People who want to try flying and take pictures indoors or in a calm garden need a small camera quadcopter that folds into a jacket pocket. Most are beginners. It must hold its height when they let go of the sticks, show them the view on a phone, and survive clumsy landings. They should be able to tell its front from its back at dusk. A flat battery must be changed in seconds without a tool and charged from the micro-USB B lead already in the box. The controller is a separate product.

It is used dry, at 5 to 35 °C. The radio and the video both use the 2.4 GHz band.

The buyer is a maker of plastic and electronic consumer goods. It has pressing, moulding, die-casting, turning, coating, board assembly and packing lines, and regular suppliers of motors, cells, springs, fasteners, foams, textiles and print.

| Need | Target or limit |
|---|---|
| Yearly volume | 300,000 |
| Size in flight, over the turning propellers | 125 x 110 x 30 mm at most |
| Size folded, blades turned by hand to their best position | 75 x 75 x 30 mm at most |
| Take-off mass | 40 g at most |
| Hovering time | 6 minutes |
| Supply and power in flight | 3.7 V nominal, 9 W |
| Lift at 3.7 V | at least 1.5 times the weight |
| Hard landing | 10 times the weight, on one foot |
| Camera tilt, set by hand | 5° up to 50° down; stays put in flight |
| Live picture | 640 x 480, 20 frames a second |
| Range of control and picture, in the open | 50 m |
| Battery change | by hand, no tool |

## Design

**What the numbers ask for**

Two limits pull against each other. Hovering wants large propellers, and the pocket wants none. I start from a mass budget of 32 g. Adding up the groups gives more: body 9.5, boards 3.5, battery 11.5, four arms with rotors 11.2, camera 1, together about 37 g. I size for the heavier figure.

Each rotor then carries 0.037 × 9.81 / 4 = 0.09 N in a hover. A landing at ten times the weight on one foot is 3.6 N. Six minutes at 9 W takes 0.9 Wh.

**Getting the rotors out of the way**

A rigid frame could fit 75 mm if the rotor axes stood about 23.1 mm from both centre lines, with the blades parked at 45°. The discs would then reach to 3.6 mm from the centre line, and up to a fifth of each would blow onto the body. So the arms fold.

Folding them downward fails on height. With a hinge 14 mm above the ground and an arm of 15.8 mm, a pod would hang 7 mm below the ground line. With the roof at 23.7 mm that makes 31 mm, over the limit of 30.

The arms therefore swing sideways on upright axes at ±21.5 mm both ways. Open, they stand 26° from straight across; they fold through 121° to lie along the body. The two folded pods of one side meet nose to nose with 0.5 mm between their guard brackets, and that fixes the arm's length at 15.8 mm. Open, the rotor axes are 71.4 x 56.9 mm apart.

Propellers of 39 mm then turn about 1.8 mm outside the hull in plan. Ones of 50 mm would need about a fifth less ideal power, but would reach over the hull, and folded they would use up the whole 75 mm.

**Rotors**

Each propeller is pressed straight onto the 0.8 mm shaft of a 6 x 15 mm coreless brushed motor. Gears would allow a slower, larger propeller, for which there is no room.

I estimate 0.4 N mm at 26,000 rpm in a hover, which is also the motor's lasting torque, so there is no thermal reserve. That stays open: an aircraft of 34 g would need 0.4 × 34/37 = 0.37 N mm, and the motor's heat must be measured at 35 °C. At 3.7 V it should reach 34,000 rpm with 0.7 N mm, against a peak of 1.0. Lift grows with the square of speed: (34/26)² = 1.7 times the weight. The motor's own bushes are the rotor's bearings.

The motor drops into its pod from above onto a ledge, between four crush ribs. Landings and the pressing-on of propellers therefore load the pod. A glued cap keeps the motor in when a propeller is pulled off.

**A fold that holds without springs**

Each hub turns on a 4 mm pivot of the lower shell and a post of the top shell, 2.96 mm across at its root, with about 0.1 mm of clearance a side and 0.2 mm of end play. One screw from below draws the post onto the pivot's floor. These four screws also close the body.

The ends of a skirt on the upper ear are the stops. A plastic finger on the lower ear clicks over bumps on the hub and holds about 10 N mm. A bump bends it 0.35 mm over 6.2 mm: 0.35 × 1.1 / 6.2² = 1% strain, which ABS takes for a moment. The finger also rests under load, so creep and repeated folding have to be tested. A steel spring would be 1.2 million more pieces a year to place.

Rotor directions are chosen so that each motor's reaction pushes its arm toward the open stop. The detent mainly has to deal with shaking, landings and handling.

**Stacking the body**

From below: the video board at 4.4 mm, over a vented belly because it runs warm; the battery pack from 7.2 to 16.7 mm; the flight board at 18.3 mm; and the roof. The heaviest item lies in the middle.

The cell is a 17 x 30 x 7 mm lithium polymer pouch of 0.3 Ah, or 1.11 Wh. At full throttle the motors take 4 × 1.2 = 4.8 A, 16 times the capacity per hour, against the cell's 25. The pack slides in from the tail onto a four-blade plug, and a moulded latch lets go at 3 to 4 N. It carries its own charge board and micro-USB socket, so a spare can charge while the other flies.

**Camera**

A tilt motor would add mass and draw on a tight supply, so the head is turned by hand. Foam presses on its round back with about 2.5 N at a radius of 4.25 mm. With friction of 0.3 to 0.55 that holds 3 to 6 N mm. The weight of a 1 g head acting 4 mm out is 0.04 N mm.

Raw pictures at 640 x 480 and 25 frames a second would be over 100 Mbit/s. The sensor compresses each to about 20 kB, which makes 4 Mbit/s. Its ribbon runs through the pivot, so tilting only bends it gently.

**Plastics and tools**

At 300,000 a year every plastic piece is injection moulded. Shells, arms, caps, camera and battery case are ABS, with walls of about 1 to 1.4 mm and draft on the faces that leave the tool. The propellers are polypropylene, which bends when it hits something. The tail light cover is milky polycarbonate.

The arm is symmetrical about its upright middle plane, so one shape serves all four corners. Propellers need two hands, and so two tools. Foams are die-cut, and the three boards are FR4, 0.8 mm thick.

**Wires and aerials**

Motor leads of 0.45 mm rise in the pod, run through the arm and pass round the hinge post. A loop of 7 mm lies in the ear, of which folding takes 3.6. They are wedged in forks before they reach the board, so a tug does not load the solder. Both aerials are quarter-wave wires, about 29 mm, held clear of copper and cell: one in the hollow brow, one in the chin.

**Building and opening it**

The top shell lies on its back and takes the tail light cover, button, foams, nose with lamps, and flight board. The arms go onto their posts half folded, and their leads are soldered to pads that face the iron. The lower shell gets the video board and camera. Its 40 mm lead is plugged in while the shells are 30 mm apart, and four screws close the body. The battery and then the propellers come last.

Eight equal 1.4 x 4 mm screws close the body and hold the nose and the flight board. Propellers pull off by hand. A motor can only be changed by breaking its cap's glue and soldering.

**Check against the brief**

- Volume: to be tested. The processes suit it, but cycle times and cavities are not settled.
- Size in flight: met, 110.4 x 95.9 x 27.2 mm over the discs.
- Size folded: met, about 67 x 64 x 27 mm with the blades parked at 50° from straight across. Left straight across they span 79 mm.
- Mass: to be tested; 32 g budgeted, about 37 g by adding up, against 40.
- Power: missed on the estimate. Motors 4 × 0.65 A × 3.7 V = 9.6 W, video 0.9 W, flight board 0.1 W, together 10.6 W against 9, with the lamps and the converter's loss still to be added. That leaves the motors at most 9 − 1.0 = 8.0 W, about a sixth less than they take. The blades are 0.5 mm thick to save torque, but the sum counts nothing for that yet. Before release thinner walls away from the hinges must also take about 3 g off the shells and battery case. At 34 g the motors take 9.6 × (34/37)^1.5 = 8.5 W; whether the blades save the last 6%, and the lamps' and converter's share on top, must be measured on a thrust stand. The 3 g are not easily found: the three pieces weigh 4.2 + 4.2 + 2.6 = 11 g, so 3 g is 27% of them. Thinned alike all over, a wall of 1.15 mm would come down to 0.84, and with the hinges spared the rest must be thinner still. How thin walls and ribs can be and still fill, and survive a landing, has to be worked out; the model doesn't have this change yet.
- Hovering time: missed on the estimate, and still to be tested. 1.11 Wh / 10.6 W is 6.3 minutes to a fully empty cell, so six minutes would take 95% of it. At 9 W they take 0.9 / 1.11 = 81%, so this too hangs on the power.
- Lift: to be tested; 1.7 estimated.
- Hard landing: to be tested. 3.6 N at 15.8 mm tilts the hub with 57 N mm, which gives 57 / 3.7 × 2.8 / 2.5 = 17 MPa at the hinge post's root. The hub, which is slotted for the leads, needs drop tests.
- Camera tilt: range met, 7° up and 60° down. Its hold under vibration is to be tested.
- Picture, range and height hold: to be tested, with radio and video sharing the 2.4 GHz band.
- Use at 5 to 35 °C: not shown. The cell's sag at 5 °C and the video board's heat at 35 °C have to be measured.
- Battery change: needs no tool, but the plug's pull comes on top of the latch's 3 to 4 N; it has to be measured, and the change timed.
- Micro-USB charging: met, by the pack's own socket and charger, 5 V and 0.3 A.
- Front from back: not shown. There are white lamps in the nose and a lit strip on the tail deck, but the strip's colour isn't set. It must differ from white, and be tried at dusk, also from below.

The other trade-offs are mine too. The blades are 0.5 mm thick; at 0.75 mm they would fill more easily in the mould, but take more torque. At 0.5 mm the plastic flows about 20 / 0.5 = 40 times the thickness, which polypropylene still manages. At their lowest edge they pass only about 0.25 mm above the level of the roof's crown, so a bent blade can rub when folded, and the hub's play, which lets the arm tilt, can take all of that gap. The blades must sit higher before release; the 30 mm limit leaves 2.8 mm for it.

design.py (build123d, millimetres) builds the pieces and their assembly, and ends with product, the parts list, where each made piece names the folder of its shop programs. Its other words: bodies: what moves as one, the first standing still; joins: how the copies of a body hold; joints: a tree, each at 0 in the pose drawn; after: joints that move first; holds_by: the pair that keeps a setting, or hand, or load; stops: copies that meet at the end of a range; followers: pushed along until they touch; cables: drawn only; order: each copy with the way it comes from, and how far; show: about six seconds of the product at work; comes_out: pulls right out; limbs: a latch, tab or flap that bends as part of its piece; yearly: how many are made in a year; spec: the ratings, loads, sizes and flows of such a product; turn: leaves its place by turning; drives: what moves each axis; balances: it walks, flies, swims or balances. Part 1 of 2:

FILE: design.py
"""Palm-sized folding camera quadcopter. The nose points to -y; +x is the aircraft's left side."""
import math
from functools import cache

from build123d import *


WALL, RIB = 1.15, 1.0
DRAFT, LEAST_DRAFT, LEAD_IN = 1.0, 0.6, 0.3
LEAN = math.tan(math.radians(DRAFT))

# Hull. Outlines are left halves, listed from nose to tail.
BELLY, FLOOR, SEAM, DECK = 2.5, 3.9, 18.6, 20.7
SIDE, WAIST, FRONT, TAIL = 14.5, 12.6, -26.3, 29.3
PLAN = [(SIDE, FRONT), (SIDE, -8.1), (WAIST, -5.4), (WAIST, 9.2), (SIDE, 10.6), (11.6, 24.2), (9.2, 27.3), (6, 28.8), (0, TAIL)]
BELLY_CHAMFER, WAIST_BLEND = (1.4, 1.2), 2
CHIN_FOOT, CHIN_ANGLE, CHIN_TOP = -19.3, 30, 15.4
WINDOW_HALF, SILL = 7.8, 5.0
GROOVES, GROOVE_PITCH, GROOVE_WIDTH, GROOVE_DEPTH, GROOVE_FROM, GROOVE_TO = 9, 2.25, 1.3, 0.45, -11.6, 18
VENTS, VENT_PITCH, VENT_D = 11, 2.8, 1.0

# Roof, in rows: y, crown height, spine edge (x, z), ridge (x, z), slope of the shoulder.
ROOF = [(-37, 20.8, 7.5, 20.7, 8.6, 22.1, 0.46), (-27, 22.0, 7.7, 21.8, 8.6, 22.6, 0.42), (-17, 23.1, 7.9, 22.7, 8.6, 23.3, 0.56), (-7, 23.6, 8.1, 23.2, 8.7, 23.6, 0.75),
        (3, 23.7, 8.1, 23.3, 8.6, 23.5, 1.0), (13, 23.6, 7.5, 23.3, 8.1, 23.1, 1.0), (24, 23.1, 6.1, 22.9, 6.9, 22.5, 1.2)]
CROWN = max(row[1] for row in ROOF)
SPINE_END = [(24, -40), (24, 2), (9, 19), (6.6, 21.6), (3.6, 22.3), (0, 22.5)]
DECK_PLAN = [(10.9, 8), (17, 12.6), (17, 32)]
NOSE_SEAM = [(0, -29.2), (8.4, -28.6), (SIDE, FRONT)]
ROOF_SEAM, SEAM_WIDTH, SEAM_DEPTH = -7.8, 0.4, 0.25
SPINE_SEAM = [(7.2, -30), (7.7, -7.8), (7.7, 3), (7, 13.5)]
BUTTON_Y, BUTTON_D, BUTTON_GAP, BUTTON_MARK = 2.6, 6.2, 0.2, (2.2, 0.4, 0.15)  # the mark: radius, width and depth
BUTTON_FLANGE, BUTTON_SEAT, BUTTON_PIP = 7.8, 22.3, (2.2, 0.45)
STRIP_PLAN = [(5.9, 28.6), (9, 27.1), (11.4, 24.1), (14.1, 11.3), (11.1, 8.5), (10, 21.3), (7.2, 24.3), (6.2, 25.1)]
STRIP_THICK, STRIP_RISE, STRIP_SLOPE = 1.15, 1.6, 8
HOOK_X, HOOK_Y, HOOK_SIZE, HOOK_BARB, TAIL_WINDOW = 10.8, 13.4, (0.9, 2.2), 0.35, (7.2, 1.8)

# Nose: the brow's arc, the cheek's corners, and the underside in rows of (x, z) at two stations.
BROW_Y, BROW_END, CHEEK = -34.5, (7.5, -33.5), [(8.6, -33.2), (14.3, -28.9)]
BROW_LEVEL, BROW_LEAN = 17.9, 0.16
UNDERSIDE = {-36: [(7.3, 16.5), (8.6, 15.6), (12, 15.9), (16, 16)], -26: [(7.9, 15.6), (9.2, 14), (12, 13.6), (16, 15.2)]}
LAMP_X, LAMP_Y, LAMP_Z, LAMP_D, LAMP_FLANGE = 11, -27.2, 17.9, 3.0, 3.8  # T-1 LED
LAMP_RECESS, RECESS_DEPTH = [(9, 21), (13.6, 19), (13.6, 15.7), (9, 16.2)], 0.35

# Folds.
HINGE_X, HINGE_Y, ARM_LENGTH, OPEN_ANGLE, FOLD = 21.5, 21.5, 15.8, 26, 121
EAR_R, EAR_OUTER_ANGLE, EAR_INNER_ANGLE, SKIRT = 5.0, 22, 30, 1.1
EAR_BOTTOM, EAR_SPLIT, EAR_CEILING, EAR_TOP = 9.1, 10.5, 17.7, 19
HUB_R, PLAY = 3.1, 0.1
BEAM_WIDTH, BEAM_ROOT, BEAM_TIP = 4.2, (13.9, 6.4), (14.6, 4.8)  # middle and height of the oval
POST_R, PIVOT_R, PIVOT_TOP, PILOT_DEPTH, HUB_PLAY = 1.48, 2.0, 11.8, 0.45, 0.08
SLOT_Z, SLOT_HEIGHT = 13.4, 2.2
SLOT_X = -0.2
LEAD_BORE, LEAD_Z = 1.7, 13.65
# With the hub's play taken up, a detent's finger presses with 1.2 N; a bump bends it 0.35 (0.9% of strain), and the arm holds 10 N mm.
FINGER_ROOT, FINGER_TIP, FINGER_THICK, FINGER_FACE, FINGER_TOP, FINGER_FILLET = 4.8, 1.4, 1.1, 3.2, 17.6, 0.25
BUMP_SIZE, BUMP_CREST, BUMP_OFFSET, BUMP_FROM = (0.9, 0.5), 3.7, 13, 16.7

# Pods.
POD_R, POD_FLOOR, POD_CONE, POD_SHOULDER, POD_RIM, COLLAR_R, POD_TOP = 4.5, 4.1, 6.2, 19.4, 20.1, 4.0, 22.3
FOOT_R, PEG_R, SHAFT_HOLE_R, FACET_FROM, BEAM_BLEND = 3.5, 0.85, 1.9, 14, 0.5
SWELL_R, SWELLS = 1.85, (0.4, 0.25)  # below and above the beam; the upper one keeps the wall over the leads' groove
POD_WINDOW, POD_WINDOW_TOP, POD_WINDOW_FROM, POD_VENT = 2.7, 8.8, 2.7, (1.7, 0.9)
BRACKET_R, BRACKET_HALF, BRACKET_LEG, BRACKET_FROM, BRACKET_TO, BAR_Z = 5.5, 2.6, 1.0, 11.4, 16.9, 14.9
MOTOR_D, MOTOR_LENGTH, MOTOR_TOP, SHAFT_D, SHAFT_LENGTH = 6.0, 15, 21.25, 0.8, 5  # 0615 coreless motor
LEDGE_R, LEAD_GROOVE = 2.3, (0.6, 1.2)
CRUSH, CRUSH_R, CRUSH_LENGTH, GLUE_GAP = 0.05, 0.5, 12, 0.06

# Propellers. The blade's rows: radius, leading edge, trailing edge, pitch angle.
PROP_R, PROP_HUB_R, PROP_FOOT, PROP_TOP, PROP_BORE, PROP_DIMPLE = 19.5, 1.6, 22.6, 27.2, 0.75, (1.0, 0.3)
BLADE = [(1, 1.1, -1.1, 38), (3, 1.6, -1.8, 32), (5.5, 2.2, -2.5, 26), (8, 2.7, -3, 22), (10.5, 3, -3.3, 19), (13, 3.2, -3.4, 17),
         (15.2, 3.1, -3.2, 15), (17, 2.7, -2.7, 14), (18.3, 2, -2, 13), (19.1, 1.2, -1.2, 12), (PROP_R, 0.4, -0.4, 12)]
BLADE_Z, BLADE_CAMBER, BLADE_EDGE = 25.3, 0.03, 0.22  # the camber is a share of the chord
BLADE_THICK, TIP_THICK = 0.5, 0.45  # between a round nose and a tapered tail; polypropylene still fills it
AEROFOIL = [(0, 0), (0.06, 0.7), (0.18, 0.98), (0.36, 1), (0.58, 1), (0.8, 0.88), (1, 0)]  # shares of the chord and of the thickness over the edge's

# Camera head, about its pivot.
CAMERA_Y, CAMERA_Z, CAMERA_HALF, CAMERA_R, CAMERA_REACH, CAMERA_BEVEL = -22.3, 10.9, 7.5, 4.25, 7.4, 0.8
FACE_SIZE, FACE_BORDER, FACE_THICK, FACE_SEAT, LENS_D, CAMERA_WALL = (12.6, 6.2), 1.1, 1.35, 7.1, 3.4, 1.0
STUB_R, STUB_LENGTH, TILT_UP, TILT_DOWN = 0.9, 1.5, 7, 60
FRICTION_SIZE, FRICTION_ANGLE, FRICTION_RIB_PITCH, SQUEEZE = (12, 3.2, 2), 22, 3.2, 0.35  # the angle lies behind the pivot; foam is squeezed by this share
MODULE_SIZE, MODULE_DEPTH, CAMERA_PEG_X, PEG_D, LUG_R = (6.5, 6.3), 3.2, 5.0, 1.2, 1.7
RIBBON_NOTCH, RIBBON_NOTCH_TOP = 7.4, -0.7

# Screws: thread-forming 1.4 x 4 throughout.
SCREW_D, SCREW_LENGTH, PILOT_D, CLEAR_D, HEAD_D, HEAD_HEIGHT, BOSS_D = 1.4, 4, 1.1, 1.6, 2.7, 1.16, 3.0
HINGE_SCREW_Z = 10.35
NOSE_SCREW, NOSE_TAB_Z, NOSE_TAB = (4.4, -24.9), 17, 1.0

# Boards, and the places where wires are soldered in.
BOARD_THICK, PAD_PITCH, FOAM_CORNER = 0.8, 1.6, 0.5
FLIGHT_Z, FLIGHT_HALF, FLIGHT_PLAY = 18.3, 9.1, 0.3
FLIGHT_PLAN = [(5.2, -18.4), (5.8, -19), (5.8, -20.5), (13.1, -20.5), (13.1, -15.5), (9.7, -15.5), (FLIGHT_HALF, -14.9), (FLIGHT_HALF, 20.5), (4.5, 25), (4.5, 27.6)]
FLIGHT_SCREWS, FLIGHT_RESTS = [(0, -10.6), (0, 19.8)], [(-8.9, -16.6), (9.4, -16.6), (3.6, 23)]
SWITCH_SIZE, SWITCH_HEIGHT, SWITCH_TRAVEL, PLUNGER_D, TAIL_LAMP = (3, 2.5), 1.6, 0.25, 1.5, (1.8, 26.2)
BAROMETER, BAROMETER_HEIGHT, FOAM_SIZE = (0, 15.6), 0.95, (4, 4, 2)
MOTOR_PAD_X, LAMP_PAD, AERIAL_PAD = 6.6, (11.5, -19.2), (7.4, -19.2)
VIDEO_SOCKET, VIDEO_SOCKET_SIZE, VIDEO_PLUG_SIZE, VIDEO_PLUG_PITCH = (-9.9, -17.6), (5, 2.9, 4.25), (4, 1.9, 5), 1.0  # JST SH, 3 ways
FORK_X, FORK_Y, FORK_Z, FORK_SIZE, FORK_SLOT = 11.9, {-1: -13.7, 1: 17.3}, 16.3, (1.0, 3.0), (1.15, 1.8)  # in front and behind
RADIO_CLIP, WIFI_CLIP = (7, -24.9, 18.6), (11.6, -21.6, 11.8)
VIDEO_Z, VIDEO_HALF, VIDEO_FROM, VIDEO_TO, VIDEO_RIB_Y, TAPE_SIZE = 4.4, 7.2, -18.3, 11.6, 10.2, (12, 4.5)
VIDEO_WIRE_PAD, RIBBON_Y, RIBBON_PITCH, VIDEO_AERIAL_PAD = (-5.4, -17), -11.4, 0.5, (6.1, -4.8)
CHARGE_Z, CHARGE_PLAN, CHARGE_RIB_X, CHARGE_PAD = 11.9, [(8.8, 22.4), (8.8, 25.4), (4.8, 27.6)], 6.3, (7.7, 23.6)

# Battery pack.
PACK_HALF, PACK_FRONT, PACK_BOTTOM, PACK_TOP, PACK_WALL, PACK_PLAY, PACK_NOSE = 10.3, -15.9, 7.2, 16.7, 1.1, 0.2, 0.8
PACK_PLAN, LID_Z = [(PACK_HALF - PACK_NOSE, PACK_FRONT), (PACK_HALF, PACK_FRONT + 2 * PACK_NOSE), (PACK_HALF, 25.9), *PLAN[-3:]], PACK_TOP - RIB
CELL_SIZE, PROTECTION_SIZE, CELL_PAD = (17, 30, 7), (16, 2, 4.5), (15, 6, 1)  # 701730 pouch cell, 32 long with its protection board
PLUG_Z, PLUG_Y, PLUG_SIZE, BLADE_PITCH, SOCKET_SIZE = 14.1, -17.1, (9, 2, 5.3), 2.0, (8.4, 2.8, 3.2)
MOUTH_Y, MOUTH_FLARE = 25, 0.5  # where the side walls end
USB_OPENING = (8.4, 3.4)  # micro-USB B with its flared mouth
GRIP_HALF, GRIP_FROM, GRIP_TO, GRIP_PITCH = 2.8, 23, 27.6, 1.4
# The latch lets go at 3 N on its grip, and strains by 1% where its heel meets the case.
LATCH_HALF, LATCH_ROOT, LATCH_THICK, LATCH_GAP, LATCH_LIFT = 4.6, 13.2, 1.3, 1.15, 4.9
LATCH_HEEL, HEEL_GAP, BARB_Y, BARB_Z, BARB_DEPTH, BARB_PLAY = 28.8, 1.35, 26.7, 3.7, 0.85, 0.3
RAIL_X, GUIDE_YS, LOCATOR_YS = 3.5 * GROOVE_PITCH, (-3, 7.6, 16), (-3, 7.6)

CORNERS = {"front left": (1, -1), "rear left": (1, 1), "rear right": (-1, 1), "front right": (-1, -1)}


def both_sides(half):
    return [*half, *((-x, y) for x, y in reversed(half) if x)]


def level(half, z, inset=0.0):
    """The whole outline at height z, drawn in by inset, with mitred corners; its hollow corners are blended."""
    points = [Vector(x, y, z) for x, y in both_sides(half)]
    inward = [Vector(0, 0, 1).cross(b - a).normalized() for a, b in zip(points, points[1:] + points[:1])]
    corners = [(p + (m + n) * (inset / (1 + m.dot(n))), m.cross(n).Z < 0) for p, m, n in zip(points, inward[-1:] + inward, inward)]
    face = Face(Wire.make_polygon([p for p, _ in corners]))
    hollow = [face.vertices().sort_by_distance(p)[0] for p, is_hollow in corners if is_hollow]
    return face.fillet_2d(WAIST_BLEND + inset, hollow) if hollow else face


def polar(r, angle):
    return Vector(r * math.cos(math.radians(angle)), r * math.sin(math.radians(angle)))


def across(y):
    """A sketch plane across the aircraft at y, with x to the left side and z up; its normal points forward."""
    return Plane.XZ.offset(-y)


def chin(inset=0.0):
    """The chin's plane; its normal points into the body."""
    return Plane((0, CHIN_FOOT, BELLY), (1, 0, 0), (0, *tuple(polar(1, CHIN_ANGLE))[:2])).offset(inset)


def at_corners(shape):
    """A shape drawn at the rear left corner, at all four."""
    rear = [shape, shape.mirror(Plane.YZ)]
    return [*rear, *(s.mirror(Plane.XZ) for s in rear)]


HINGES = [(sx * HINGE_X, sy * HINGE_Y) for sx, sy in CORNERS.values()]


# ---------------------------------------------------------------- skin

@cache
def hull(inset=0.0):
    """The lower body: drafted sides, a chamfered belly and the sloping chin. With an inset, the room inside it."""
    wide, high = (0.5, 0.5) if inset else BELLY_CHAMFER
    foot, top = (FLOOR, SEAM + 1) if inset else (BELLY, SEAM)
    side = lambda z: inset + (SEAM - z) * LEAN
    with BuildPart() as body:
        loft([level(PLAN, foot, side(foot + high) + wide), level(PLAN, foot + high, side(foot + high)), level(PLAN, top, side(top))], ruled=True)
        split(bisect_by=chin(inset), keep=Keep.TOP)
    return body.part


@cache
def roof(inset=0.0):
    """All that lies under the crowned spine, its two ridges and the shoulders."""
    sections = []
    for y, crown, edge_x, edge_z, ridge_x, ridge_z, slope in ROOF:
        shift = inset * (slope - 0.6)
        ridge = (ridge_x - shift, ridge_z - inset * math.hypot(1, slope) + shift * slope)
        side = [(edge_x - shift, edge_z - inset), ridge, (16, ridge[1] - (16 - ridge[0]) * slope), (16, 8)]
        points = [(x, y, z) for x, z in both_sides(side)]
        sections.append(Face(Wire([Edge.make_three_point_arc(points[-1], (0, y, crown - inset), points[0]), *(Edge.make_line(a, b) for a, b in zip(points, points[1:]))])))
    with BuildPart() as body:
        loft(sections)
    return body.part


@cache
def canopy(inset=0.0):
    """The upper body: the roof, which ends in a rounded spine on the flat tail deck. With an inset, the room inside it."""
    plan, foot = [(SIDE, FRONT - 8), *PLAN[1:]], SEAM - bool(inset)
    with BuildPart() as body:
        loft([level(SPINE_END, 17, 1.15 * inset - 2.1), level(SPINE_END, 25, 1.15 * inset + 2.3)], ruled=True)
        add(roof(inset), mode=Mode.INTERSECT)
        loft([level(DECK_PLAN, 17, inset), level(DECK_PLAN, DECK - inset, inset + 0.1)], ruled=True)
        loft([level(plan, z, inset + (z - SEAM) * LEAN) for z in (foot, 25)], ruled=True, mode=Mode.INTERSECT)
    return body.part


@cache
def ahead_of_seam(gap=0.0):
    """All that lies ahead of the seam between the nose and the top shell."""
    (_, middle), (x1, y1), (x2, y2) = NOSE_SEAM
    side = [(x1, y1 - gap), (x2, y2 - gap), (x2 + 2, y2 - gap), (x2 + 2, -40)]
    with BuildPart() as body:
        with BuildSketch(Plane.XY.offset(10)):
            with BuildLine():
                ThreePointArc((-x1, y1 - gap), (0, middle - gap), side[0])
                Polyline(both_sides(side))
            make_face()
        extrude(amount=16, dir=(0, 0, 1))
    return body.part


def brow_level(z, inset=0.0):
    """The nose's outline at height z; its front leans forward toward the top."""
    back = (BROW_LEVEL - z) * BROW_LEAN + inset
    points = [(x, y, z) for x, y in both_sides([*((x, y + back) for x, y in (BROW_END, *CHEEK)), (SIDE, FRONT + 1), (SIDE, FRONT + 3)])]
    return Face(Wire([Edge.make_three_point_arc(points[-1], (0, BROW_Y + back, z), points[0]), *(Edge.make_line(a, b) for a, b in zip(points, points[1:]))]))


@cache
def above_underside(inset=0.0):
    with BuildPart() as body:
        loft([Face(Wire.make_polygon([(x, y, z + inset) for x, z in both_sides([*row, (16, 26)])])) for y, row in UNDERSIDE.items()], ruled=True)
    return body.part


def ear_level(z, inset=0.0):
    """The outline of the rear left ear, which runs on into the body."""
    hinge, r = Vector(HINGE_X, HINGE_Y, z), EAR_R - inset
    inner, outer = hinge + polar(r, EAR_INNER_ANGLE - 90), hinge + polar(r, EAR_OUTER_ANGLE + 90)
    corners = [outer, outer - polar(12, EAR_OUTER_ANGLE), inner - polar(15, EAR_INNER_ANGLE), inner]
    return Face(Wire([Edge.make_three_point_arc(inner, hinge + polar(r, OPEN_ANGLE), outer), *(Edge.make_line(a, b) for a, b in zip(corners, corners[1:]))]))


@cache
def lower_ear():
    with BuildPart() as ear:
        loft([ear_level(EAR_BOTTOM, 0.65), ear_level(EAR_BOTTOM + 0.7), ear_level(EAR_SPLIT)], ruled=True)
    return ear.part


@cache
def ear_pocket(foot=EAR_SPLIT):
    with BuildPart() as pocket:
        loft([ear_level(z, SKIRT + (z - EAR_SPLIT) * LEAN * 0.7) for z in (foot, EAR_CEILING)], ruled=True)
    return pocket.part


@cache
def upper_ear():
    """The rear left upper ear with its skirt. The two ends of the skirt's opening are the arm's stops."""
    middle = BEAM_ROOT[0] + 0.1
    with BuildPart() as ear:
        loft([ear_level(EAR_SPLIT), ear_level(EAR_TOP - 0.5, 0.1), ear_level(EAR_TOP, 0.55)], ruled=True)
        add(ear_pocket(), mode=Mode.SUBTRACT)
        for angle, inward in ((OPEN_ANGLE, -1), (OPEN_ANGLE - FOLD, 1)):
            with BuildSketch(Plane((HINGE_X, HINGE_Y, middle), polar(1, angle + 90), polar(1, angle))):
                Ellipse(BEAM_WIDTH / 2, EAR_CEILING - middle)
                with Locations((inward * 3, 0)):
                    Rectangle(6, 2 * (EAR_CEILING - middle))
            extrude(amount=2 * EAR_R, mode=Mode.SUBTRACT)
    return ear.part


def aerofoil(row, side):
    """Points from a blade's leading edge to its trailing edge: on its top (1), its middle (0) or its underside (-1)."""
    r, lead, trail, pitch = row
    chord, slope, thick = lead - trail, math.tan(math.radians(pitch)), BLADE_THICK if r < PROP_R else TIP_THICK
    points = []
    for t, share in AEROFOIL:
        y, half = lead - t * chord, (BLADE_EDGE + (thick - BLADE_EDGE) * share) / 2
        points.append(Vector(r, y, BLADE_Z + y * slope + 4 * BLADE_CAMBER * chord * t * (1 - t) + side * half * math.hypot(1, slope)))
    return points


def blade_curve(points):
    return Edge.make_spline(points, parameters=[0, 0.8, 2, 3.7, 5.8, 8, 10])


# ---------------------------------------------------------------- shells

@cache
def bay_ribs():
    """What stands inside the lower shell: battery rails, stops, guides and catches, the video board's rib, the camera's cradles and the Wi-Fi aerial's clip."""
    guide, catch = PACK_HALF + PACK_PLAY / 2, (GRIP_HALF + LATCH_HALF + 0.6) / 2
    with BuildPart() as ribs:
        with BuildSketch(Plane.XY.offset(FLOOR)):
            with Locations((RAIL_X, PACK_FRONT), (-RAIL_X, PACK_FRONT)):
                Rectangle(RIB + 0.05, TAIL - PACK_FRONT, align=(Align.CENTER, Align.MIN))
        extrude(amount=PACK_BOTTOM - FLOOR, taper=LEAST_DRAFT)
        with BuildSketch(Plane.YZ):
            with Locations((VIDEO_AERIAL_PAD[1], PACK_BOTTOM)):
                Trapezoid(*FORK_SLOT, 78, align=(Align.CENTER, Align.MIN), rotation=180)
        extrude(amount=SIDE, mode=Mode.SUBTRACT)
        with BuildSketch(Plane.XY.offset(FLOOR)):
            with Locations((RAIL_X, PACK_FRONT + 0.2), (-RAIL_X, PACK_FRONT + 0.2)):
                Rectangle(RIB + 0.2, 1.3, align=(Align.CENTER, Align.MAX))
        extrude(amount=PACK_BOTTOM + 3 - FLOOR, taper=LEAST_DRAFT)
        # the side guides are ramped toward the tail
        for y in GUIDE_YS:
            with BuildSketch(Plane.XY.offset(FLOOR)):
                Polygon((guide, y - 0.6), (SIDE, y - 0.6), (SIDE, y + 0.6), (guide + 0.5, y + 0.6), (guide, y - 0.1), align=None)
                mirror(about=Plane.YZ)
            extrude(amount=(LID_Z if y in LOCATOR_YS else EAR_SPLIT) - FLOOR, taper=LEAST_DRAFT)
        with BuildSketch(Plane.XY.offset(FLOOR)):
            with Locations((catch, BARB_Y + BARB_PLAY), (-catch, BARB_Y + BARB_PLAY)):
                Rectangle(LATCH_HALF - GRIP_HALF + 0.6, 2, align=(Align.CENTER, Align.MIN))
        extrude(amount=BARB_Z + BARB_DEPTH - FLOOR)
        with BuildSketch(Plane.XY.offset(FLOOR)):
            with Locations((0, CAMERA_Y - 0.5)), GridLocations(2 * WINDOW_HALF + 0.8, 0, 2, 1):
                Rectangle(1.5, 4.8)
        extrude(amount=CAMERA_Z - FLOOR, taper=LEAST_DRAFT)
        with BuildSketch(Plane.XY.offset(FLOOR)):
            with Locations((WIFI_CLIP[0] - FORK_SIZE[1] / 2, WIFI_CLIP[1])):
                Rectangle(4, RIB + 0.15, align=(Align.MIN, Align.CENTER))
        extrude(amount=WIFI_CLIP[2] - FLOOR, taper=LEAST_DRAFT)
        with BuildSketch(across(WIFI_CLIP[1])):
            with Locations((WIFI_CLIP[0], WIFI_CLIP[2])):
                Trapezoid(*FORK_SLOT, 78, align=(Align.CENTER, Align.MIN), rotation=180)
        extrude(amount=RIB, both=True, mode=Mode.SUBTRACT)
        with Locations((0, VIDEO_RIB_Y, FLOOR)):
            Box(2 * RAIL_X, RIB, VIDEO_Z - FLOOR, align=(Align.CENTER, Align.CENTER, Align.MIN))
        add(hull(WALL / 2), mode=Mode.INTERSECT)
    return ribs.part


@cache
def detent_finger():
    """The springy finger on the rear left ear; the hub's bumps click past its tip. It narrows upward, so that it bends evenly, and its root is filleted."""
    plane = lambda z: Plane((HINGE_X, HINGE_Y, z), polar(-1, OPEN_ANGLE))
    with BuildPart() as finger:
        for z, width in ((EAR_SPLIT, FINGER_ROOT), (BUMP_FROM - PLAY, FINGER_TIP), (FINGER_TOP, FINGER_TIP - 0.03)):
            with BuildSketch(plane(z)):
                with Locations((FINGER_FACE + FINGER_THICK / 2, 0)):
                    RectangleRounded(FINGER_THICK - 1.3 * LEAN * (z - EAR_SPLIT), width, 0.3)
        loft(ruled=True)
        chamfer(finger.edges().group_by(Axis.Z)[-1], 0.25)
        with BuildSketch(plane(EAR_SPLIT)):
            with Locations((FINGER_FACE + FINGER_THICK / 2, 0)):
                Rectangle(FINGER_THICK + 1, FINGER_ROOT + 2)
        extrude(amount=-0.3)
        fillet(finger.edges().filter_by(lambda edge: abs(edge.center().Z - EAR_SPLIT) < 0.01 and edge.length < FINGER_ROOT and abs(edge.length - FINGER_THICK - 1) > 0.01), FINGER_FILLET)
    return finger.part


@cache
def behind_ears(inset):
    """The room inside the body that the ears stay out of."""
    plan = [(SIDE, FRONT - 2), *PLAN[4:]]
    with BuildPart() as room:
        loft([level(plan, z, inset + (z - SEAM) * LEAN * 0.6) for z in (EAR_SPLIT - 1, DECK)], ruled=True)
    return room.part


@cache
def ear_gate():
    """The gap in the lower shell's wall that an upper ear drops into; the motor's leads come in through it."""
    with BuildPart() as gate:
        loft([ear_level(EAR_SPLIT, -0.05), ear_level(SEAM + 1, -0.15)], ruled=True)
    return gate.part


def mouth_flare(z, way):
    """What a chamfer takes off the outer edge of the battery's mouth: from the sill at z downward (-1), or from the apron upward (1)."""
    side = (SEAM - z) * LEAN
    with BuildPart() as flare:
        with Locations((0, MOUTH_Y, z + way * MOUTH_FLARE)):
            Box(2 * WAIST, 6, 2 * MOUTH_FLARE, align=(Align.CENTER, Align.MIN, Align.MAX if way > 0 else Align.MIN))
        loft([level(PLAN[4:], z + way * k * MOUTH_FLARE, side + (1 - k) * MOUTH_FLARE - 0.05) for k in (-1.5, 1.5)], ruled=True, mode=Mode.SUBTRACT)
    return flare.part


@cache
def make_lower_shell():
    with BuildPart() as shell:
        add(hull())
        add(at_corners(lower_ear()))
        add(hull(WALL), mode=Mode.SUBTRACT)
        add([gate - behind_ears(WALL + 0.35) for gate in at_corners(ear_gate())], mode=Mode.SUBTRACT)
        add(bay_ribs())
        # camera window, and the open front behind the nose
        with BuildSketch(across(CAMERA_Y + 2.8)):
            Polygon(*both_sides([(WINDOW_HALF - 0.1, SILL), (WINDOW_HALF, CHIN_TOP)]), align=None)
        extrude(amount=9, mode=Mode.SUBTRACT)
        with BuildSketch(across(FRONT + WALL + 0.1)):
            Polygon(*both_sides([(SIDE - WALL - 0.2, CHIN_TOP), (SIDE - WALL - 0.1, SEAM + 1)]), align=None)
        extrude(amount=3, mode=Mode.SUBTRACT)
        with BuildSketch(Plane.YZ):
            with Locations((CAMERA_Y, CAMERA_Z + PLAY + 1.5)):
                SlotCenterToCenter(3, 2 * (STUB_R + PLAY), rotation=90)
        extrude(amount=CAMERA_HALF + STUB_LENGTH + 0.2, both=True, mode=Mode.SUBTRACT)
        # battery mouth with its flared sill, the notches for the latch and its grip, and the barbs' pockets
        with BuildSketch(across(TAIL + 1)):
            Polygon(*both_sides([(PACK_HALF + PACK_PLAY / 2, PACK_BOTTOM), (PACK_HALF + PACK_PLAY + 0.1, SEAM + 1)]), align=None)
        extrude(amount=9, mode=Mode.SUBTRACT)
        with BuildSketch(Plane.XY.offset(PACK_BOTTOM)):
            Polygon(*both_sides([(PACK_HALF, MOUTH_Y - 2 * MOUTH_FLARE), (PACK_HALF + MOUTH_FLARE, MOUTH_Y), (WAIST, MOUTH_Y), (WAIST, MOUTH_Y + 3)]), align=None)
        extrude(amount=SEAM - PACK_BOTTOM, taper=-LEAST_DRAFT, mode=Mode.SUBTRACT)
        add(mouth_flare(PACK_BOTTOM, -1), mode=Mode.SUBTRACT)
        with BuildSketch(across(TAIL + 1)):
            Polygon(*both_sides([(GRIP_HALF + 0.25, BELLY - 1), (GRIP_HALF + 0.35, PACK_BOTTOM)]), align=None)
        extrude(amount=TAIL + 1 - GRIP_FROM + 0.3, mode=Mode.SUBTRACT)
        with BuildSketch(across(TAIL + 1)):
            Polygon(*both_sides([(LATCH_HALF + 0.35, BARB_Z + BARB_DEPTH), (LATCH_HALF + 0.5, PACK_BOTTOM)]), align=None)
        extrude(amount=TAIL + 1 - BARB_Y, mode=Mode.SUBTRACT)
        with Locations((0, BARB_Y + BARB_PLAY, BARB_Z - PACK_PLAY)):
            Box(2 * LATCH_HALF + 0.7, 2.6, 2, align=(Align.CENTER, Align.MAX, Align.MIN), mode=Mode.SUBTRACT)
        # belly grooves and their vents
        with BuildSketch(Plane.XY.offset(BELLY)):
            with Locations((0, (GROOVE_FROM + GROOVE_TO) / 2)), GridLocations(GROOVE_PITCH, 0, GROOVES, 1):
                Rectangle(GROOVE_WIDTH, GROOVE_TO - GROOVE_FROM)
        extrude(amount=GROOVE_DEPTH, taper=10, mode=Mode.SUBTRACT)
        with BuildSketch(Plane.XY.offset(BELLY)):
            with Locations((0, (GROOVE_FROM + GROOVE_TO) / 2)), GridLocations(GROOVE_PITCH, VENT_PITCH, GROOVES, VENTS):
                Circle(VENT_D / 2)
        extrude(amount=FLOOR - BELLY, mode=Mode.SUBTRACT)
        # pivots, each with a pilot whose flat floor seats the top shell's post, and a well for the screw's head
        with Locations(Pos(Z=EAR_SPLIT)), Locations(*HINGES):
            Cylinder(PIVOT_R, PIVOT_TOP - EAR_SPLIT, align=(Align.CENTER, Align.CENTER, Align.MIN))
        chamfer(shell.edges().filter_by(GeomType.CIRCLE).filter_by_position(Axis.Z, PIVOT_TOP - 0.01, PIVOT_TOP + 0.01), PLAY)
        with Locations(Pos(Z=PIVOT_TOP)), Locations(*HINGES):
            Hole(POST_R + 0.05, PILOT_DEPTH)
        chamfer(shell.edges(Select.LAST).filter_by(GeomType.CIRCLE).group_by(Axis.Z)[-1].group_by(SortBy.RADIUS)[0], LEAD_IN / 2)
        with Locations(*[Plane((x, y, EAR_BOTTOM), z_dir=(0, 0, -1)) for x, y in HINGES]):
            CounterBoreHole(CLEAR_D / 2, HEAD_D / 2 + 0.1, HINGE_SCREW_Z - EAR_BOTTOM, 3)
        add(at_corners(detent_finger()))
    return shell.part


NOSE_SCREWS = [(side * NOSE_SCREW[0], NOSE_SCREW[1]) for side in (1, -1)]
FLIGHT_TOP = FLIGHT_Z + BOARD_THICK
BUTTON_Z = FLIGHT_TOP + SWITCH_HEIGHT + BUTTON_PIP[1]
BUTTON_KEY_Y = BUTTON_Y + BUTTON_FLANGE / 2 + 0.2
FOAM_Z = FLIGHT_TOP + BAROMETER_HEIGHT - SQUEEZE * FOAM_SIZE[2]
CAMERA = Pos(0, CAMERA_Y, CAMERA_Z)
FRICTION_PLACE = CAMERA * Rot(X=-FRICTION_ANGLE) * Pos(Z=CAMERA_R - SQUEEZE * FRICTION_SIZE[2])
CEILING = PACK_TOP + PACK_PLAY


@cache
def canopy_ribs():
    """What hangs inside the top shell: the battery's upper rails, the leads' forks, screw bosses, board rests, the camera's fingers, the seats of the button and of two foams, and the aerial's clip."""
    rail, seat = FLIGHT_HALF + FLIGHT_PLAY, Plane(FRICTION_PLACE * Pos(Z=FRICTION_SIZE[2]))
    with BuildPart() as ribs:
        with BuildSketch(Plane.XY.offset(seat.origin.Z - 1)):
            with Locations((0, seat.origin.Y)), GridLocations(FRICTION_RIB_PITCH, 0, 4, 1):
                Rectangle(RIB - 0.05, FRICTION_SIZE[1] - 0.2)
        extrude(amount=8, taper=-LEAST_DRAFT)
        split(bisect_by=seat, keep=Keep.TOP)
        # two rails run from the apron along the whole bay, below the screws' heads and the leads; four ribs on them locate the lower shell
        with BuildSketch(Plane.XY.offset(CEILING)):
            with Locations((rail, FORK_Y[-1] + 1.2)):
                Rectangle(RIB + 0.1, MOUTH_Y + 0.6 - FORK_Y[-1] - 1.2, align=(Align.MIN, Align.MIN))
            with Locations(*[(rail, y) for y in LOCATOR_YS]):
                Rectangle(WAIST - WALL - rail - 0.15, RIB, align=(Align.MIN, Align.CENTER))
            mirror(about=Plane.YZ)
        extrude(amount=6, taper=-LEAST_DRAFT)
        chamfer(ribs.faces().filter_by(Plane.XY).filter_by_position(Axis.Z, CEILING - 0.01, CEILING + 0.01).edges().filter_by(lambda edge: abs(edge.center().X) > WAIST - WALL - 0.2), MOUTH_FLARE)
        with BuildSketch(Plane.YZ):
            with Locations((FORK_Y[1], CEILING)):
                Trapezoid(2.4, FLIGHT_Z + 0.2 - CEILING, 72, align=(Align.CENTER, Align.MIN))
        extrude(amount=SIDE, both=True, mode=Mode.SUBTRACT)
        # the rails are relieved where the light cover's barbs spring in under the deck
        with BuildSketch(Plane.XY.offset(CEILING)):
            with Locations((HOOK_X - HOOK_BARB - 1.5 * PLAY, HOOK_Y)):
                Rectangle(RIB, HOOK_SIZE[1] + 4 * PLAY, align=(Align.MIN, Align.CENTER))
            mirror(about=Plane.YZ)
        extrude(amount=DECK - CEILING, taper=LEAST_DRAFT, mode=Mode.SUBTRACT)
        for y in FORK_Y.values():
            with BuildSketch(Plane.XY.offset(FORK_Z)):
                with Locations((FORK_X, y), (-FORK_X, y)):
                    Rectangle(*FORK_SIZE)
            extrude(amount=6, taper=-LEAST_DRAFT)
            with BuildSketch(Plane.YZ):
                with Locations((y, FORK_Z)):
                    Trapezoid(*FORK_SLOT, 81, align=(Align.CENTER, Align.MIN))
            extrude(amount=SIDE, both=True, mode=Mode.SUBTRACT)
        with BuildSketch(Plane.XY.offset(RADIO_CLIP[2])):
            with Locations((NOSE_SCREW[0], RADIO_CLIP[1])):
                Rectangle(RADIO_CLIP[0] + FORK_SIZE[1] / 2 - NOSE_SCREW[0], RIB, align=(Align.MIN, Align.CENTER))
        extrude(amount=4, taper=-LEAST_DRAFT)
        with BuildSketch(across(RADIO_CLIP[1])):
            with Locations((RADIO_CLIP[0], RADIO_CLIP[2])):
                Trapezoid(*FORK_SLOT, 78, align=(Align.CENTER, Align.MIN))
        extrude(amount=RIB, both=True, mode=Mode.SUBTRACT)
        with BuildSketch(Plane.XY.offset(FLIGHT_TOP)):
            with Locations(*FLIGHT_SCREWS):
                Circle(BOSS_D / 2)
            with Locations(*FLIGHT_RESTS):
                Circle(PEG_D / 2)
        extrude(amount=5, taper=-LEAST_DRAFT)
        with BuildSketch(Plane.XY.offset(NOSE_TAB_Z + NOSE_TAB)):
            with Locations(*NOSE_SCREWS):
                Circle(BOSS_D / 2)
        extrude(amount=5, taper=-LEAST_DRAFT)
        with BuildSketch(Plane.XY.offset(CAMERA_Z + 0.2)):
            with Locations((0, CAMERA_Y + 0.4)), GridLocations(2 * WINDOW_HALF + 1.1, 0, 2, 1):
                Rectangle(RIB - 0.05, 2.1)
        extrude(amount=13, taper=-LEAST_DRAFT)
        with BuildSketch(Plane.XY.offset(FOAM_Z + FOAM_SIZE[2])):
            with Locations(BAROMETER):
                Rectangle(FOAM_SIZE[0] - 1, RIB)
                Rectangle(RIB, FOAM_SIZE[1] - 1)
        extrude(amount=2, taper=-DRAFT)
        with Locations((0, BUTTON_Y, BUTTON_SEAT)):
            Cylinder(BUTTON_FLANGE / 2 + 0.3, RIB, align=(Align.CENTER, Align.CENTER, Align.MIN))
        with Locations((0, BUTTON_KEY_Y, BUTTON_Z - SWITCH_TRAVEL)):
            Cylinder(PEG_D / 2, 2, align=(Align.CENTER, Align.CENTER, Align.MIN))
        add(canopy(WALL / 2).fuse(Solid.make_box(30, 60, SEAM - 9, Plane((-15, -30, 9)))), mode=Mode.INTERSECT)
    return ribs.part


@cache
def make_top_shell():
    with BuildPart() as shell:
        add(canopy())
        # the seams across the roof and along the spine
        with BuildSketch(Plane.XY.offset(EAR_TOP)):
            Polygon(*((x + SEAM_WIDTH / 2, y) for x, y in SPINE_SEAM), *((x - SEAM_WIDTH / 2, y) for x, y in reversed(SPINE_SEAM)), align=None)
            mirror(about=Plane.YZ)
            with Locations((0, ROOF_SEAM)):
                Rectangle(2 * SIDE + 2, SEAM_WIDTH, align=(Align.CENTER, Align.MAX))
        add(extrude(amount=6, dir=(0, 0, 1), mode=Mode.PRIVATE) - roof(SEAM_DEPTH), mode=Mode.SUBTRACT)
        add(canopy(WALL), mode=Mode.SUBTRACT)
        add(ahead_of_seam(), mode=Mode.SUBTRACT)
        add([ear - behind_ears(WALL + 0.02) for ear in at_corners(upper_ear())])
        add(canopy_ribs())
        # the apron over the battery's mouth
        with BuildSketch(Plane.XY.offset(SEAM)):
            add(level(PLAN, 0))
            add(level(PLAN, 0, WALL), mode=Mode.SUBTRACT)
            with Locations((0, TAIL)):
                Rectangle(2 * PACK_HALF, 12, mode=Mode.INTERSECT)
        extrude(amount=SEAM - CEILING, dir=(0, 0, -1))
        add(mouth_flare(CEILING, 1), mode=Mode.SUBTRACT)
        # hinge posts with chamfered tips, and all pilot holes
        with BuildSketch(Plane.XY.offset(EAR_CEILING)):
            with Locations(*HINGES):
                Circle(POST_R)
        posts = extrude(amount=PIVOT_TOP - PILOT_DEPTH - EAR_CEILING, taper=LEAST_DRAFT, mode=Mode.PRIVATE)
        add([post.chamfer(LEAD_IN, None, post.edges().group_by(Axis.Z)[0]) for post in posts.solids()])
        reach = SCREW_LENGTH + 0.5
        for start, end, spots in ((PIVOT_TOP - PILOT_DEPTH, EAR_CEILING, HINGES), (FLIGHT_TOP, FLIGHT_Z + reach, FLIGHT_SCREWS), (NOSE_TAB_Z + NOSE_TAB, NOSE_TAB_Z + reach, NOSE_SCREWS)):
            with BuildSketch(Plane.XY.offset(start)):
                with Locations(*spots):
                    Circle(PILOT_D / 2 + 0.02)
            extrude(amount=end - start, taper=LEAST_DRAFT, mode=Mode.SUBTRACT)
        # the fingers keep the camera's stubs in their cradles
        with Locations((0, CAMERA_Y, CAMERA_Z)):
            Cylinder(STUB_R + PLAY, 2 * (CAMERA_HALF + 2), rotation=(0, 90, 0), mode=Mode.SUBTRACT)
        # the power button's hole
        with Locations((0, BUTTON_Y, CROWN + PLAY)):
            Hole(BUTTON_D / 2 + BUTTON_GAP, CROWN + PLAY - BUTTON_SEAT)
        # the tail lamps' window, and the slots for the light cover's hooks
        with BuildSketch(Plane.XY.offset(DECK)):
            with Locations((0, TAIL_LAMP[1] + 0.3)):
                RectangleRounded(*TAIL_WINDOW, 0.4)
            with Locations((0, HOOK_Y)), GridLocations(2 * HOOK_X + HOOK_SIZE[0] + HOOK_BARB, 0, 2, 1):
                Rectangle(HOOK_SIZE[0] + HOOK_BARB + PLAY, HOOK_SIZE[1] + 2 * PLAY)
        extrude(amount=-WALL, mode=Mode.SUBTRACT)
    return shell.part


@cache
def make_power_button():
    """A round cap that stands on the switch. Its flange keeps it under the roof, and a notch keys it; a hard press ends with its pip on the switch's case."""
    r, width, depth = BUTTON_MARK
    with BuildPart() as button:
        with BuildSketch(Plane.XY.offset(BUTTON_Z)):
            with Locations((0, BUTTON_Y)):
                Circle(BUTTON_D / 2)
        extrude(amount=CROWN - BUTTON_Z, taper=DRAFT)
        fillet(button.edges().group_by(Axis.Z)[-1], LEAD_IN)
        with BuildSketch(Plane.XY.offset(BUTTON_Z)):
            with Locations((0, BUTTON_Y)):
                Circle(BUTTON_FLANGE / 2)
            with Locations((0, BUTTON_KEY_Y)):
                Circle(PEG_D / 2 + BUTTON_GAP, mode=Mode.SUBTRACT)
        extrude(amount=BUTTON_SEAT - BUTTON_GAP - BUTTON_Z)
        with Locations((0, BUTTON_Y, BUTTON_Z)):
            Cylinder(BUTTON_PIP[0] / 2, BUTTON_PIP[1], align=(Align.CENTER, Align.CENTER, Align.MAX))
        # a ring and a bar, which the finger feels
        with BuildSketch(Plane.XY.offset(CROWN)):
            with Locations((0, BUTTON_Y)):
                Circle(r)
                Circle(r - width, mode=Mode.SUBTRACT)
                Rectangle(4 * width, BUTTON_D, align=(Align.CENTER, Align.MIN), mode=Mode.SUBTRACT)
                Rectangle(width, r + width / 2, align=(Align.CENTER, Align.MIN))
        extrude(amount=-depth, mode=Mode.SUBTRACT)
    return button.part


@cache
def brow(inset=0.0):
    with BuildPart() as body:
        loft([brow_level(12.5, inset), brow_level(23.5, inset)], ruled=True)
    return body.part


@cache
def nose_room():
    with BuildPart() as room:
        with BuildSketch(across(FRONT + 1)):
            with Locations((0, LAMP_Z)):
                Rectangle(2 * BROW_END[0] - 0.4, 12)
        extrude(amount=11, taper=DRAFT)
        for body in (brow(WALL), roof(WALL), above_underside(WALL)):
            add(body, mode=Mode.INTERSECT)
    return room.part


@cache
def lamp_socket():
    """From behind: room for the LED's flange, a short seat that it is glued in, and a flare toward the front. y = 0 is the flange's back."""
    flange, seat = LAMP_FLANGE / 2 + PLAY, (LAMP_D + GLUE_GAP) / 2
    with BuildPart() as socket:
        with BuildSketch(Plane.XY):
            Polygon((0, 1), (0, -8), (seat + 0.3, -8), (seat, -2.5), (seat, -1), (flange, -1), (flange + 0.03, 1), align=None)
        revolve(axis=Axis.Y)
    return socket.part


@cache
def make_nose():
    with BuildPart() as nose:
        add(ahead_of_seam(SEAM_WIDTH / 3))
        with Locations((0, FRONT - PLAY, SEAM - PLAY)):
            Box(2 * SIDE + 2, 8, 8, align=(Align.CENTER, Align.MAX, Align.MAX))
        for body in (brow(), roof(), above_underside()):
            add(body, mode=Mode.INTERSECT)
        add(nose_room(), mode=Mode.SUBTRACT)
        # lamp recesses and sockets
        with BuildSketch(across(FRONT - 1)) as recess:
            Polygon(*reversed(LAMP_RECESS), align=None)
            fillet(recess.vertices(), 0.6)
            mirror(about=Plane.YZ)
        add(extrude(amount=9, taper=-DRAFT, mode=Mode.PRIVATE) - brow(RECESS_DEPTH), mode=Mode.SUBTRACT)
        with Locations(*[(side * LAMP_X, LAMP_Y, LAMP_Z) for side in (1, -1)]):
            add(lamp_socket(), mode=Mode.SUBTRACT)
        # two screw tabs, each on a rib of the floor
        with BuildSketch(across(NOSE_SCREW[1] + BOSS_D / 2)):
            with Locations(*[(x, NOSE_TAB_Z) for x, _ in NOSE_SCREWS]):
                Rectangle(BOSS_D + 0.4, NOSE_TAB - 0.05, align=(Align.CENTER, Align.MIN))
        add(extrude(amount=10, taper=-LEAST_DRAFT, mode=Mode.PRIVATE) & brow(WALL / 2))
        with BuildSketch(across(FRONT - 0.3)):
            with Locations(*[(x, NOSE_TAB_Z + 0.2) for x, _ in NOSE_SCREWS]):
                Rectangle(RIB, 2, align=(Align.CENTER, Align.MAX))
        add(extrude(amount=6.2, taper=-LEAST_DRAFT, mode=Mode.PRIVATE) & above_underside(WALL / 2))
        with Locations(Pos(Z=NOSE_TAB_Z + NOSE_TAB + PLAY)), Locations(*NOSE_SCREWS):
            Hole(CLEAR_D / 2, NOSE_TAB + 3 * PLAY)
    return nose.part


def hook_profile():
    catch, back = DECK - WALL - PLAY, HOOK_X + HOOK_SIZE[0]
    return [(HOOK_X, DECK), (HOOK_X, catch), (HOOK_X - HOOK_BARB - 0.05, catch), (HOOK_X - HOOK_BARB - 0.05, catch - 0.25), (HOOK_X + 0.2, catch - 1.1), (back, catch - 1.1), (back, DECK)]


@cache
def make_tail_light_cover():
    with BuildPart() as cover:
        with BuildSketch(Plane.XY.offset(DECK)):
            Polygon(*reversed(STRIP_PLAN), align=None)
        extrude(amount=2.6)
        split(bisect_by=Plane((10, 0, DECK + STRIP_RISE), z_dir=(math.tan(math.radians(STRIP_SLOPE)), 0, 1)), keep=Keep.BOTTOM)
        # the wings spring apart to let the hooks into the deck
        with BuildSketch(across(HOOK_Y)):
            Polygon(*hook_profile(), align=None)
        extrude(amount=HOOK_SIZE[1] / 2, both=True)
        mirror(about=Plane.YZ)
        with BuildSketch(Plane.XY.offset(DECK)):
            Polygon(*both_sides([(0, STRIP_PLAN[-1][1] + 0.4), STRIP_PLAN[-1], STRIP_PLAN[0], (0, TAIL - 0.2)]), align=None)
        extrude(amount=STRIP_THICK)
        # a light guide, which is glued in the lamps' window
        with BuildSketch(Plane.XY.offset(DECK)):
            with Locations((0, TAIL_LAMP[1] + 0.3)):
                RectangleRounded(TAIL_WINDOW[0] - 2 * PLAY, TAIL_WINDOW[1] - 2 * PLAY, 0.4)
        extrude(amount=-0.5, taper=5)
    return cover.part


# ---------------------------------------------------------------- arms and rotors

POD_AXIS = Axis((ARM_LENGTH, 0, 0), (0, 0, 1))
MOTOR_BOTTOM = MOTOR_TOP - MOTOR_LENGTH


def pod_profile(points):
    return [(ARM_LENGTH + r, z) for r, z in points]


@cache
def pod_bore():
    """The motor's seat, open at the top: a ledge for the can, four ribs that it crushes, and the room and the groove for its leads."""
    r, floor = MOTOR_D / 2, POD_FLOOR + RIB
    with BuildPart() as bore:
        with BuildSketch(Plane.XZ):
            Polygon(*pod_profile([(0, floor), (LEDGE_R, floor), (LEDGE_R + PLAY, MOTOR_BOTTOM), (r + 0.02, MOTOR_BOTTOM), (r + PLAY, POD_RIM - LEAD_IN), (r + LEAD_IN, POD_RIM), (0, POD_RIM)]), align=None)
        revolve(axis=POD_AXIS)
        with Locations((ARM_LENGTH, 0, MOTOR_BOTTOM)), PolarLocations(r - CRUSH + CRUSH_R, 4, 45):
            Cylinder(CRUSH_R, CRUSH_LENGTH, align=(Align.CENTER, Align.CENTER, Align.MIN), mode=Mode.SUBTRACT)
            with Locations((0, 0, CRUSH_LENGTH)):
                Cone(CRUSH_R, CRUSH_R / 2, 1.5, align=(Align.CENTER, Align.CENTER, Align.MIN), mode=Mode.SUBTRACT)
        with BuildSketch(Plane.XY.offset(floor)):
            with Locations((ARM_LENGTH, 0)):
                Rectangle(r + LEAD_GROOVE[0], LEAD_GROOVE[1], align=(Align.MAX, Align.CENTER))
        extrude(amount=POD_RIM - floor, taper=-LEAST_DRAFT)
    return bore.part


@cache
def hub_bore():
    """It runs on the pivot below and on the post above, and both mouths are chamfered; between them the leads pass round the post."""
    low, high, step = PIVOT_R + HUB_PLAY, POST_R + HUB_PLAY, SLOT_Z + SLOT_HEIGHT / 2 + 0.2
    with BuildPart() as bore:
        with BuildSketch(Plane.XZ):
            Polygon((0, EAR_SPLIT), (low + LEAD_IN + PLAY, EAR_SPLIT), (low + 0.02, EAR_SPLIT + PLAY + LEAD_IN), (low - 0.02, step), (high, step + 0.2),
                    (high, EAR_CEILING - PLAY - LEAD_IN), (high + LEAD_IN + PLAY, EAR_CEILING), (0, EAR_CEILING), align=None)
        revolve(axis=Axis.Z)
    return bore.part


@cache
def lead_bore():
    with BuildPart() as bore:
        with BuildSketch(Plane.YZ):
            with Locations((0, LEAD_Z)):
                Circle(LEAD_BORE / 2)
        extrude(amount=ARM_LENGTH - MOTOR_D / 2 + 0.3, taper=LEAST_DRAFT)
    return bore.part


@cache
def pod_and_beam():
    """The pod with its peg, its two facets and the swells over the leads' groove, blended into the oval beam."""
    with BuildPart() as body:
        with BuildSketch(Plane.XZ) as half:
            Polygon(*pod_profile([(0, 0), (PEG_R - 0.05, 0), (PEG_R + 0.1, POD_FLOOR), (FOOT_R, POD_FLOOR), (POD_R, POD_CONE), (POD_R, POD_SHOULDER), (COLLAR_R, POD_RIM), (0, POD_RIM)]), align=None)
            fillet(half.vertices().filter_by(lambda v: 0.1 < v.X - ARM_LENGTH < 1 and v.Y < 1), 0.65)
            fillet(half.vertices().filter_by(lambda v: 0.1 < v.X - ARM_LENGTH < 1 and abs(v.Y - POD_FLOOR) < 0.01), 0.45)
        revolve(axis=POD_AXIS)
        for x, (z, height) in ((1.5, BEAM_ROOT), (ARM_LENGTH - 2, BEAM_TIP)):
            with BuildSketch(Plane.YZ.offset(x)):
                with Locations((0, z)):
                    Ellipse(BEAM_WIDTH / 2, height / 2)
        loft()
        fillet(body.edges(Select.NEW), BEAM_BLEND)
        for proud, foot, top in zip(SWELLS, (POD_CONE, BEAM_TIP[0]), (BEAM_TIP[0], POD_RIM)):
            with Locations((ARM_LENGTH - POD_R - proud + SWELL_R, 0, foot)):
                Cylinder(SWELL_R, top - foot, align=(Align.CENTER, Align.CENTER, Align.MIN))
        with BuildSketch(Plane.YZ.offset(ARM_LENGTH)):
            Polygon((POD_R + 0.02, FACET_FROM), (POD_R + 1, POD_RIM), (COLLAR_R + 0.02, POD_RIM), align=None)
            mirror(about=Plane.YZ)
        extrude(amount=POD_R, both=True, mode=Mode.SUBTRACT)
    return body.part

@cache
def make_arm():
    """One arm serves all four corners, in one piece with its pod and landing peg. Its origin lies on the hinge's axis, and +x runs to the pod."""
    with BuildPart() as arm:
        # guard bracket: a curved pad, opened to an inverted U with a bar
        with BuildSketch(Plane.YZ.offset(ARM_LENGTH)) as pad:
            with Locations((0, (BRACKET_FROM + BRACKET_TO) / 2)):
                Rectangle(2 * BRACKET_HALF, BRACKET_TO - BRACKET_FROM)
            fillet(pad.vertices().group_by(Axis.Y)[0], 0.6)
            fillet(pad.vertices().group_by(Axis.Y)[-1], 1.1)
            with Locations((0, BRACKET_TO - BRACKET_LEG)):
                Rectangle(2 * (BRACKET_HALF - BRACKET_LEG), 8, align=(Align.CENTER, Align.MAX), mode=Mode.SUBTRACT)
        extrude(amount=BRACKET_R)
        with Locations((ARM_LENGTH, 0, BRACKET_FROM)):
            Cylinder(BRACKET_R, 14, mode=Mode.INTERSECT)
        with BuildSketch(Plane.XY.offset(BAR_Z)):
            with Locations((ARM_LENGTH, 0)):
                Circle(BRACKET_R - 0.35)
                Rectangle(BRACKET_R, 2 * BRACKET_HALF - 1, align=(Align.MIN, Align.CENTER), mode=Mode.INTERSECT)
        extrude(amount=-RIB)
        add(pod_and_beam())
        # hub with the detent's bumps
        with BuildSketch(Plane.XZ):
            Polygon((0, EAR_SPLIT + PLAY), (HUB_R - 0.2, EAR_SPLIT + PLAY), (HUB_R, EAR_SPLIT + PLAY + LEAD_IN), (HUB_R, EAR_CEILING - PLAY), (0, EAR_CEILING - PLAY), align=None)
        revolve(axis=Axis.Z)
        with BuildSketch(Plane.XY.offset(BUMP_FROM)):
            for angle in (180 - BUMP_OFFSET, 180 - FOLD + BUMP_OFFSET):
                with Locations(polar(BUMP_CREST - BUMP_SIZE[0], angle)):
                    Ellipse(*BUMP_SIZE, rotation=angle)
            mirror(about=Plane.XZ)
        extrude(amount=EAR_CEILING - PLAY - BUMP_FROM)
        add([hub_bore(), pod_bore(), lead_bore()], mode=Mode.SUBTRACT)
        # the hub's lead slot and the pod's windows
        with BuildSketch(Plane.XZ):
            with Locations((SLOT_X - 3, SLOT_Z)):
                SlotOverall(6, SLOT_HEIGHT)
            with Locations((ARM_LENGTH, POD_WINDOW_TOP)):
                RectangleRounded(POD_WINDOW, POD_WINDOW_TOP - POD_FLOOR - RIB, 0.4, align=(Align.CENTER, Align.MAX))
        extrude(amount=POD_R + 1, both=True, mode=Mode.SUBTRACT)
        with Locations((ARM_LENGTH, 0, POD_FLOOR)), GridLocations(0, 2 * POD_WINDOW_FROM + 2, 1, 2):
            Box(POD_WINDOW, 2, 2 * RIB, align=(Align.CENTER, Align.CENTER, Align.MIN), mode=Mode.SUBTRACT)
    return arm.part


@cache
def cap_vents(reach=POD_R):
    with BuildPart() as vents:
        with BuildSketch(Plane.XZ):
            with Locations((0, POD_RIM)):
                Trapezoid(*POD_VENT, 85, align=(Align.CENTER, Align.MIN))
        extrude(amount=reach, both=True)
    return vents.part


@cache
def make_pod_cap():
    """It centres on the motor's can, is glued to the pod's rim, and keeps the motor in when a propeller is pulled off."""
    seat, ceiling, edge = (MOTOR_D + GLUE_GAP) / 2, MOTOR_TOP + PLAY / 2, COLLAR_R - (POD_TOP - POD_RIM) * LEAN
    with BuildPart() as cap:
        with BuildSketch(Plane.XZ):
            Polygon((seat + 0.02, POD_RIM), (COLLAR_R, POD_RIM), (edge, POD_TOP - LEAD_IN), (edge - LEAD_IN, POD_TOP), (SHAFT_HOLE_R, POD_TOP), (SHAFT_HOLE_R + 0.02, ceiling), (seat, ceiling), align=None)
        revolve(axis=Axis.Z)
        add(cap_vents(), mode=Mode.SUBTRACT)
    return cap.part


@cache
def make_motor():
    """Can, magnet and end cap of a coreless motor; z = 0 is its top face."""
    with BuildPart() as motor:
        Cylinder(MOTOR_D / 2, MOTOR_LENGTH, align=(Align.CENTER, Align.CENTER, Align.MAX))
        chamfer(motor.edges().group_by(Axis.Z)[-1], 0.25)
        Hole(SHAFT_D / 2 + 0.02, MOTOR_LENGTH - 1.5)
    return motor.part


@cache
def make_motor_shaft():
    with BuildPart() as shaft:
        with Locations((0, 0, SHAFT_LENGTH)):
            Cylinder(SHAFT_D / 2, SHAFT_LENGTH + MOTOR_LENGTH - 1.55, align=(Align.CENTER, Align.CENTER, Align.MAX))
        chamfer(shaft.edges().group_by(Axis.Z)[-1], 0.15)
    return shaft.part


@cache
def make_propeller_a():
    """Turns anticlockwise seen from above. Its bore is blind, and bottoms on the shaft's end."""
    bore, seat, (dimple, deep) = PROP_BORE / 2, MOTOR_TOP + SHAFT_LENGTH, PROP_DIMPLE
    sections = []
    for row in BLADE:
        top, under = aerofoil(row, 1), aerofoil(row, -1)[::-1]
        sections.append(Face(Wire([blade_curve(top), Edge.make_line(top[-1], under[0]), blade_curve(under[::-1]).reversed(), Edge.make_line(under[-1], top[0])])))
    with BuildPart() as propeller:
        blade = loft(sections)
        add(blade.rotate(Axis.Z, 180))
        with BuildSketch(Plane.XZ):
            Polygon((bore + 0.2, PROP_FOOT), (PROP_HUB_R - 0.08, PROP_FOOT), (PROP_HUB_R, BLADE_Z), (PROP_HUB_R - 0.03, PROP_TOP - 0.2), (PROP_HUB_R - 0.25, PROP_TOP),
                    (dimple / 2, PROP_TOP), (dimple / 2 - 0.05, PROP_TOP - deep), (0, PROP_TOP - deep), (0, seat), (bore, seat), (bore, PROP_FOOT + LEAD_IN), align=None)
        revolve(axis=Axis.Z)
    return propeller.part


@cache
def make_propeller_b():
    """Turns clockwise seen from above."""
    with BuildPart() as propeller:
        add(mirror(make_propeller_a(), about=Plane.XZ, mode=Mode.PRIVATE))
    return propeller.part


# ---------------------------------------------------------------- camera head, about its pivot

@cache
def make_camera_housing():
    front_wall = CAMERA_WALL - FACE_SEAT
    with BuildPart() as housing:
        for y, inset, corner in ((0, 0, 0.9), (CAMERA_BEVEL - CAMERA_REACH, 0.08, 0.85), (-CAMERA_REACH, CAMERA_BEVEL, 0.7)):
            with BuildSketch(across(y)):
                RectangleRounded(2 * (CAMERA_HALF - inset), 2 * (CAMERA_R - inset), corner)
        loft(ruled=True)
        with BuildSketch(across(0)):
            RectangleRounded(2 * (CAMERA_HALF - CAMERA_WALL), 2 * (CAMERA_R - CAMERA_WALL), 0.4)
            with GridLocations(MODULE_SIZE[0] + 0.2 + 5, 0, 2, 1):
                Rectangle(5, 3.2, mode=Mode.SUBTRACT)
        extrude(amount=-front_wall, taper=LEAST_DRAFT, mode=Mode.SUBTRACT)
        with BuildSketch(across(0)):
            with GridLocations(2 * CAMERA_PEG_X, 0, 2, 1):
                Circle(PEG_D / 2)
        extrude(amount=-front_wall, mode=Mode.SUBTRACT)
        with BuildSketch(across(-FACE_SEAT)):
            RectangleRounded(FACE_SIZE[0] + PLAY, FACE_SIZE[1] + PLAY, 0.6)
        extrude(amount=2, mode=Mode.SUBTRACT)
        with Locations(across(-FACE_SEAT)):
            Hole(LENS_D / 2 + PLAY / 2, CAMERA_WALL)
        # pivot stubs on round lugs
        with BuildSketch(Plane.YZ.offset(CAMERA_HALF)):
            Circle(LUG_R)
        lug = extrude(amount=-CAMERA_WALL)
        with BuildSketch(Plane.YZ.offset(CAMERA_HALF)):
            Circle(STUB_R)
        stub = extrude(amount=STUB_LENGTH)
        mirror([lug, stub], about=Plane.YZ)
    return housing.part
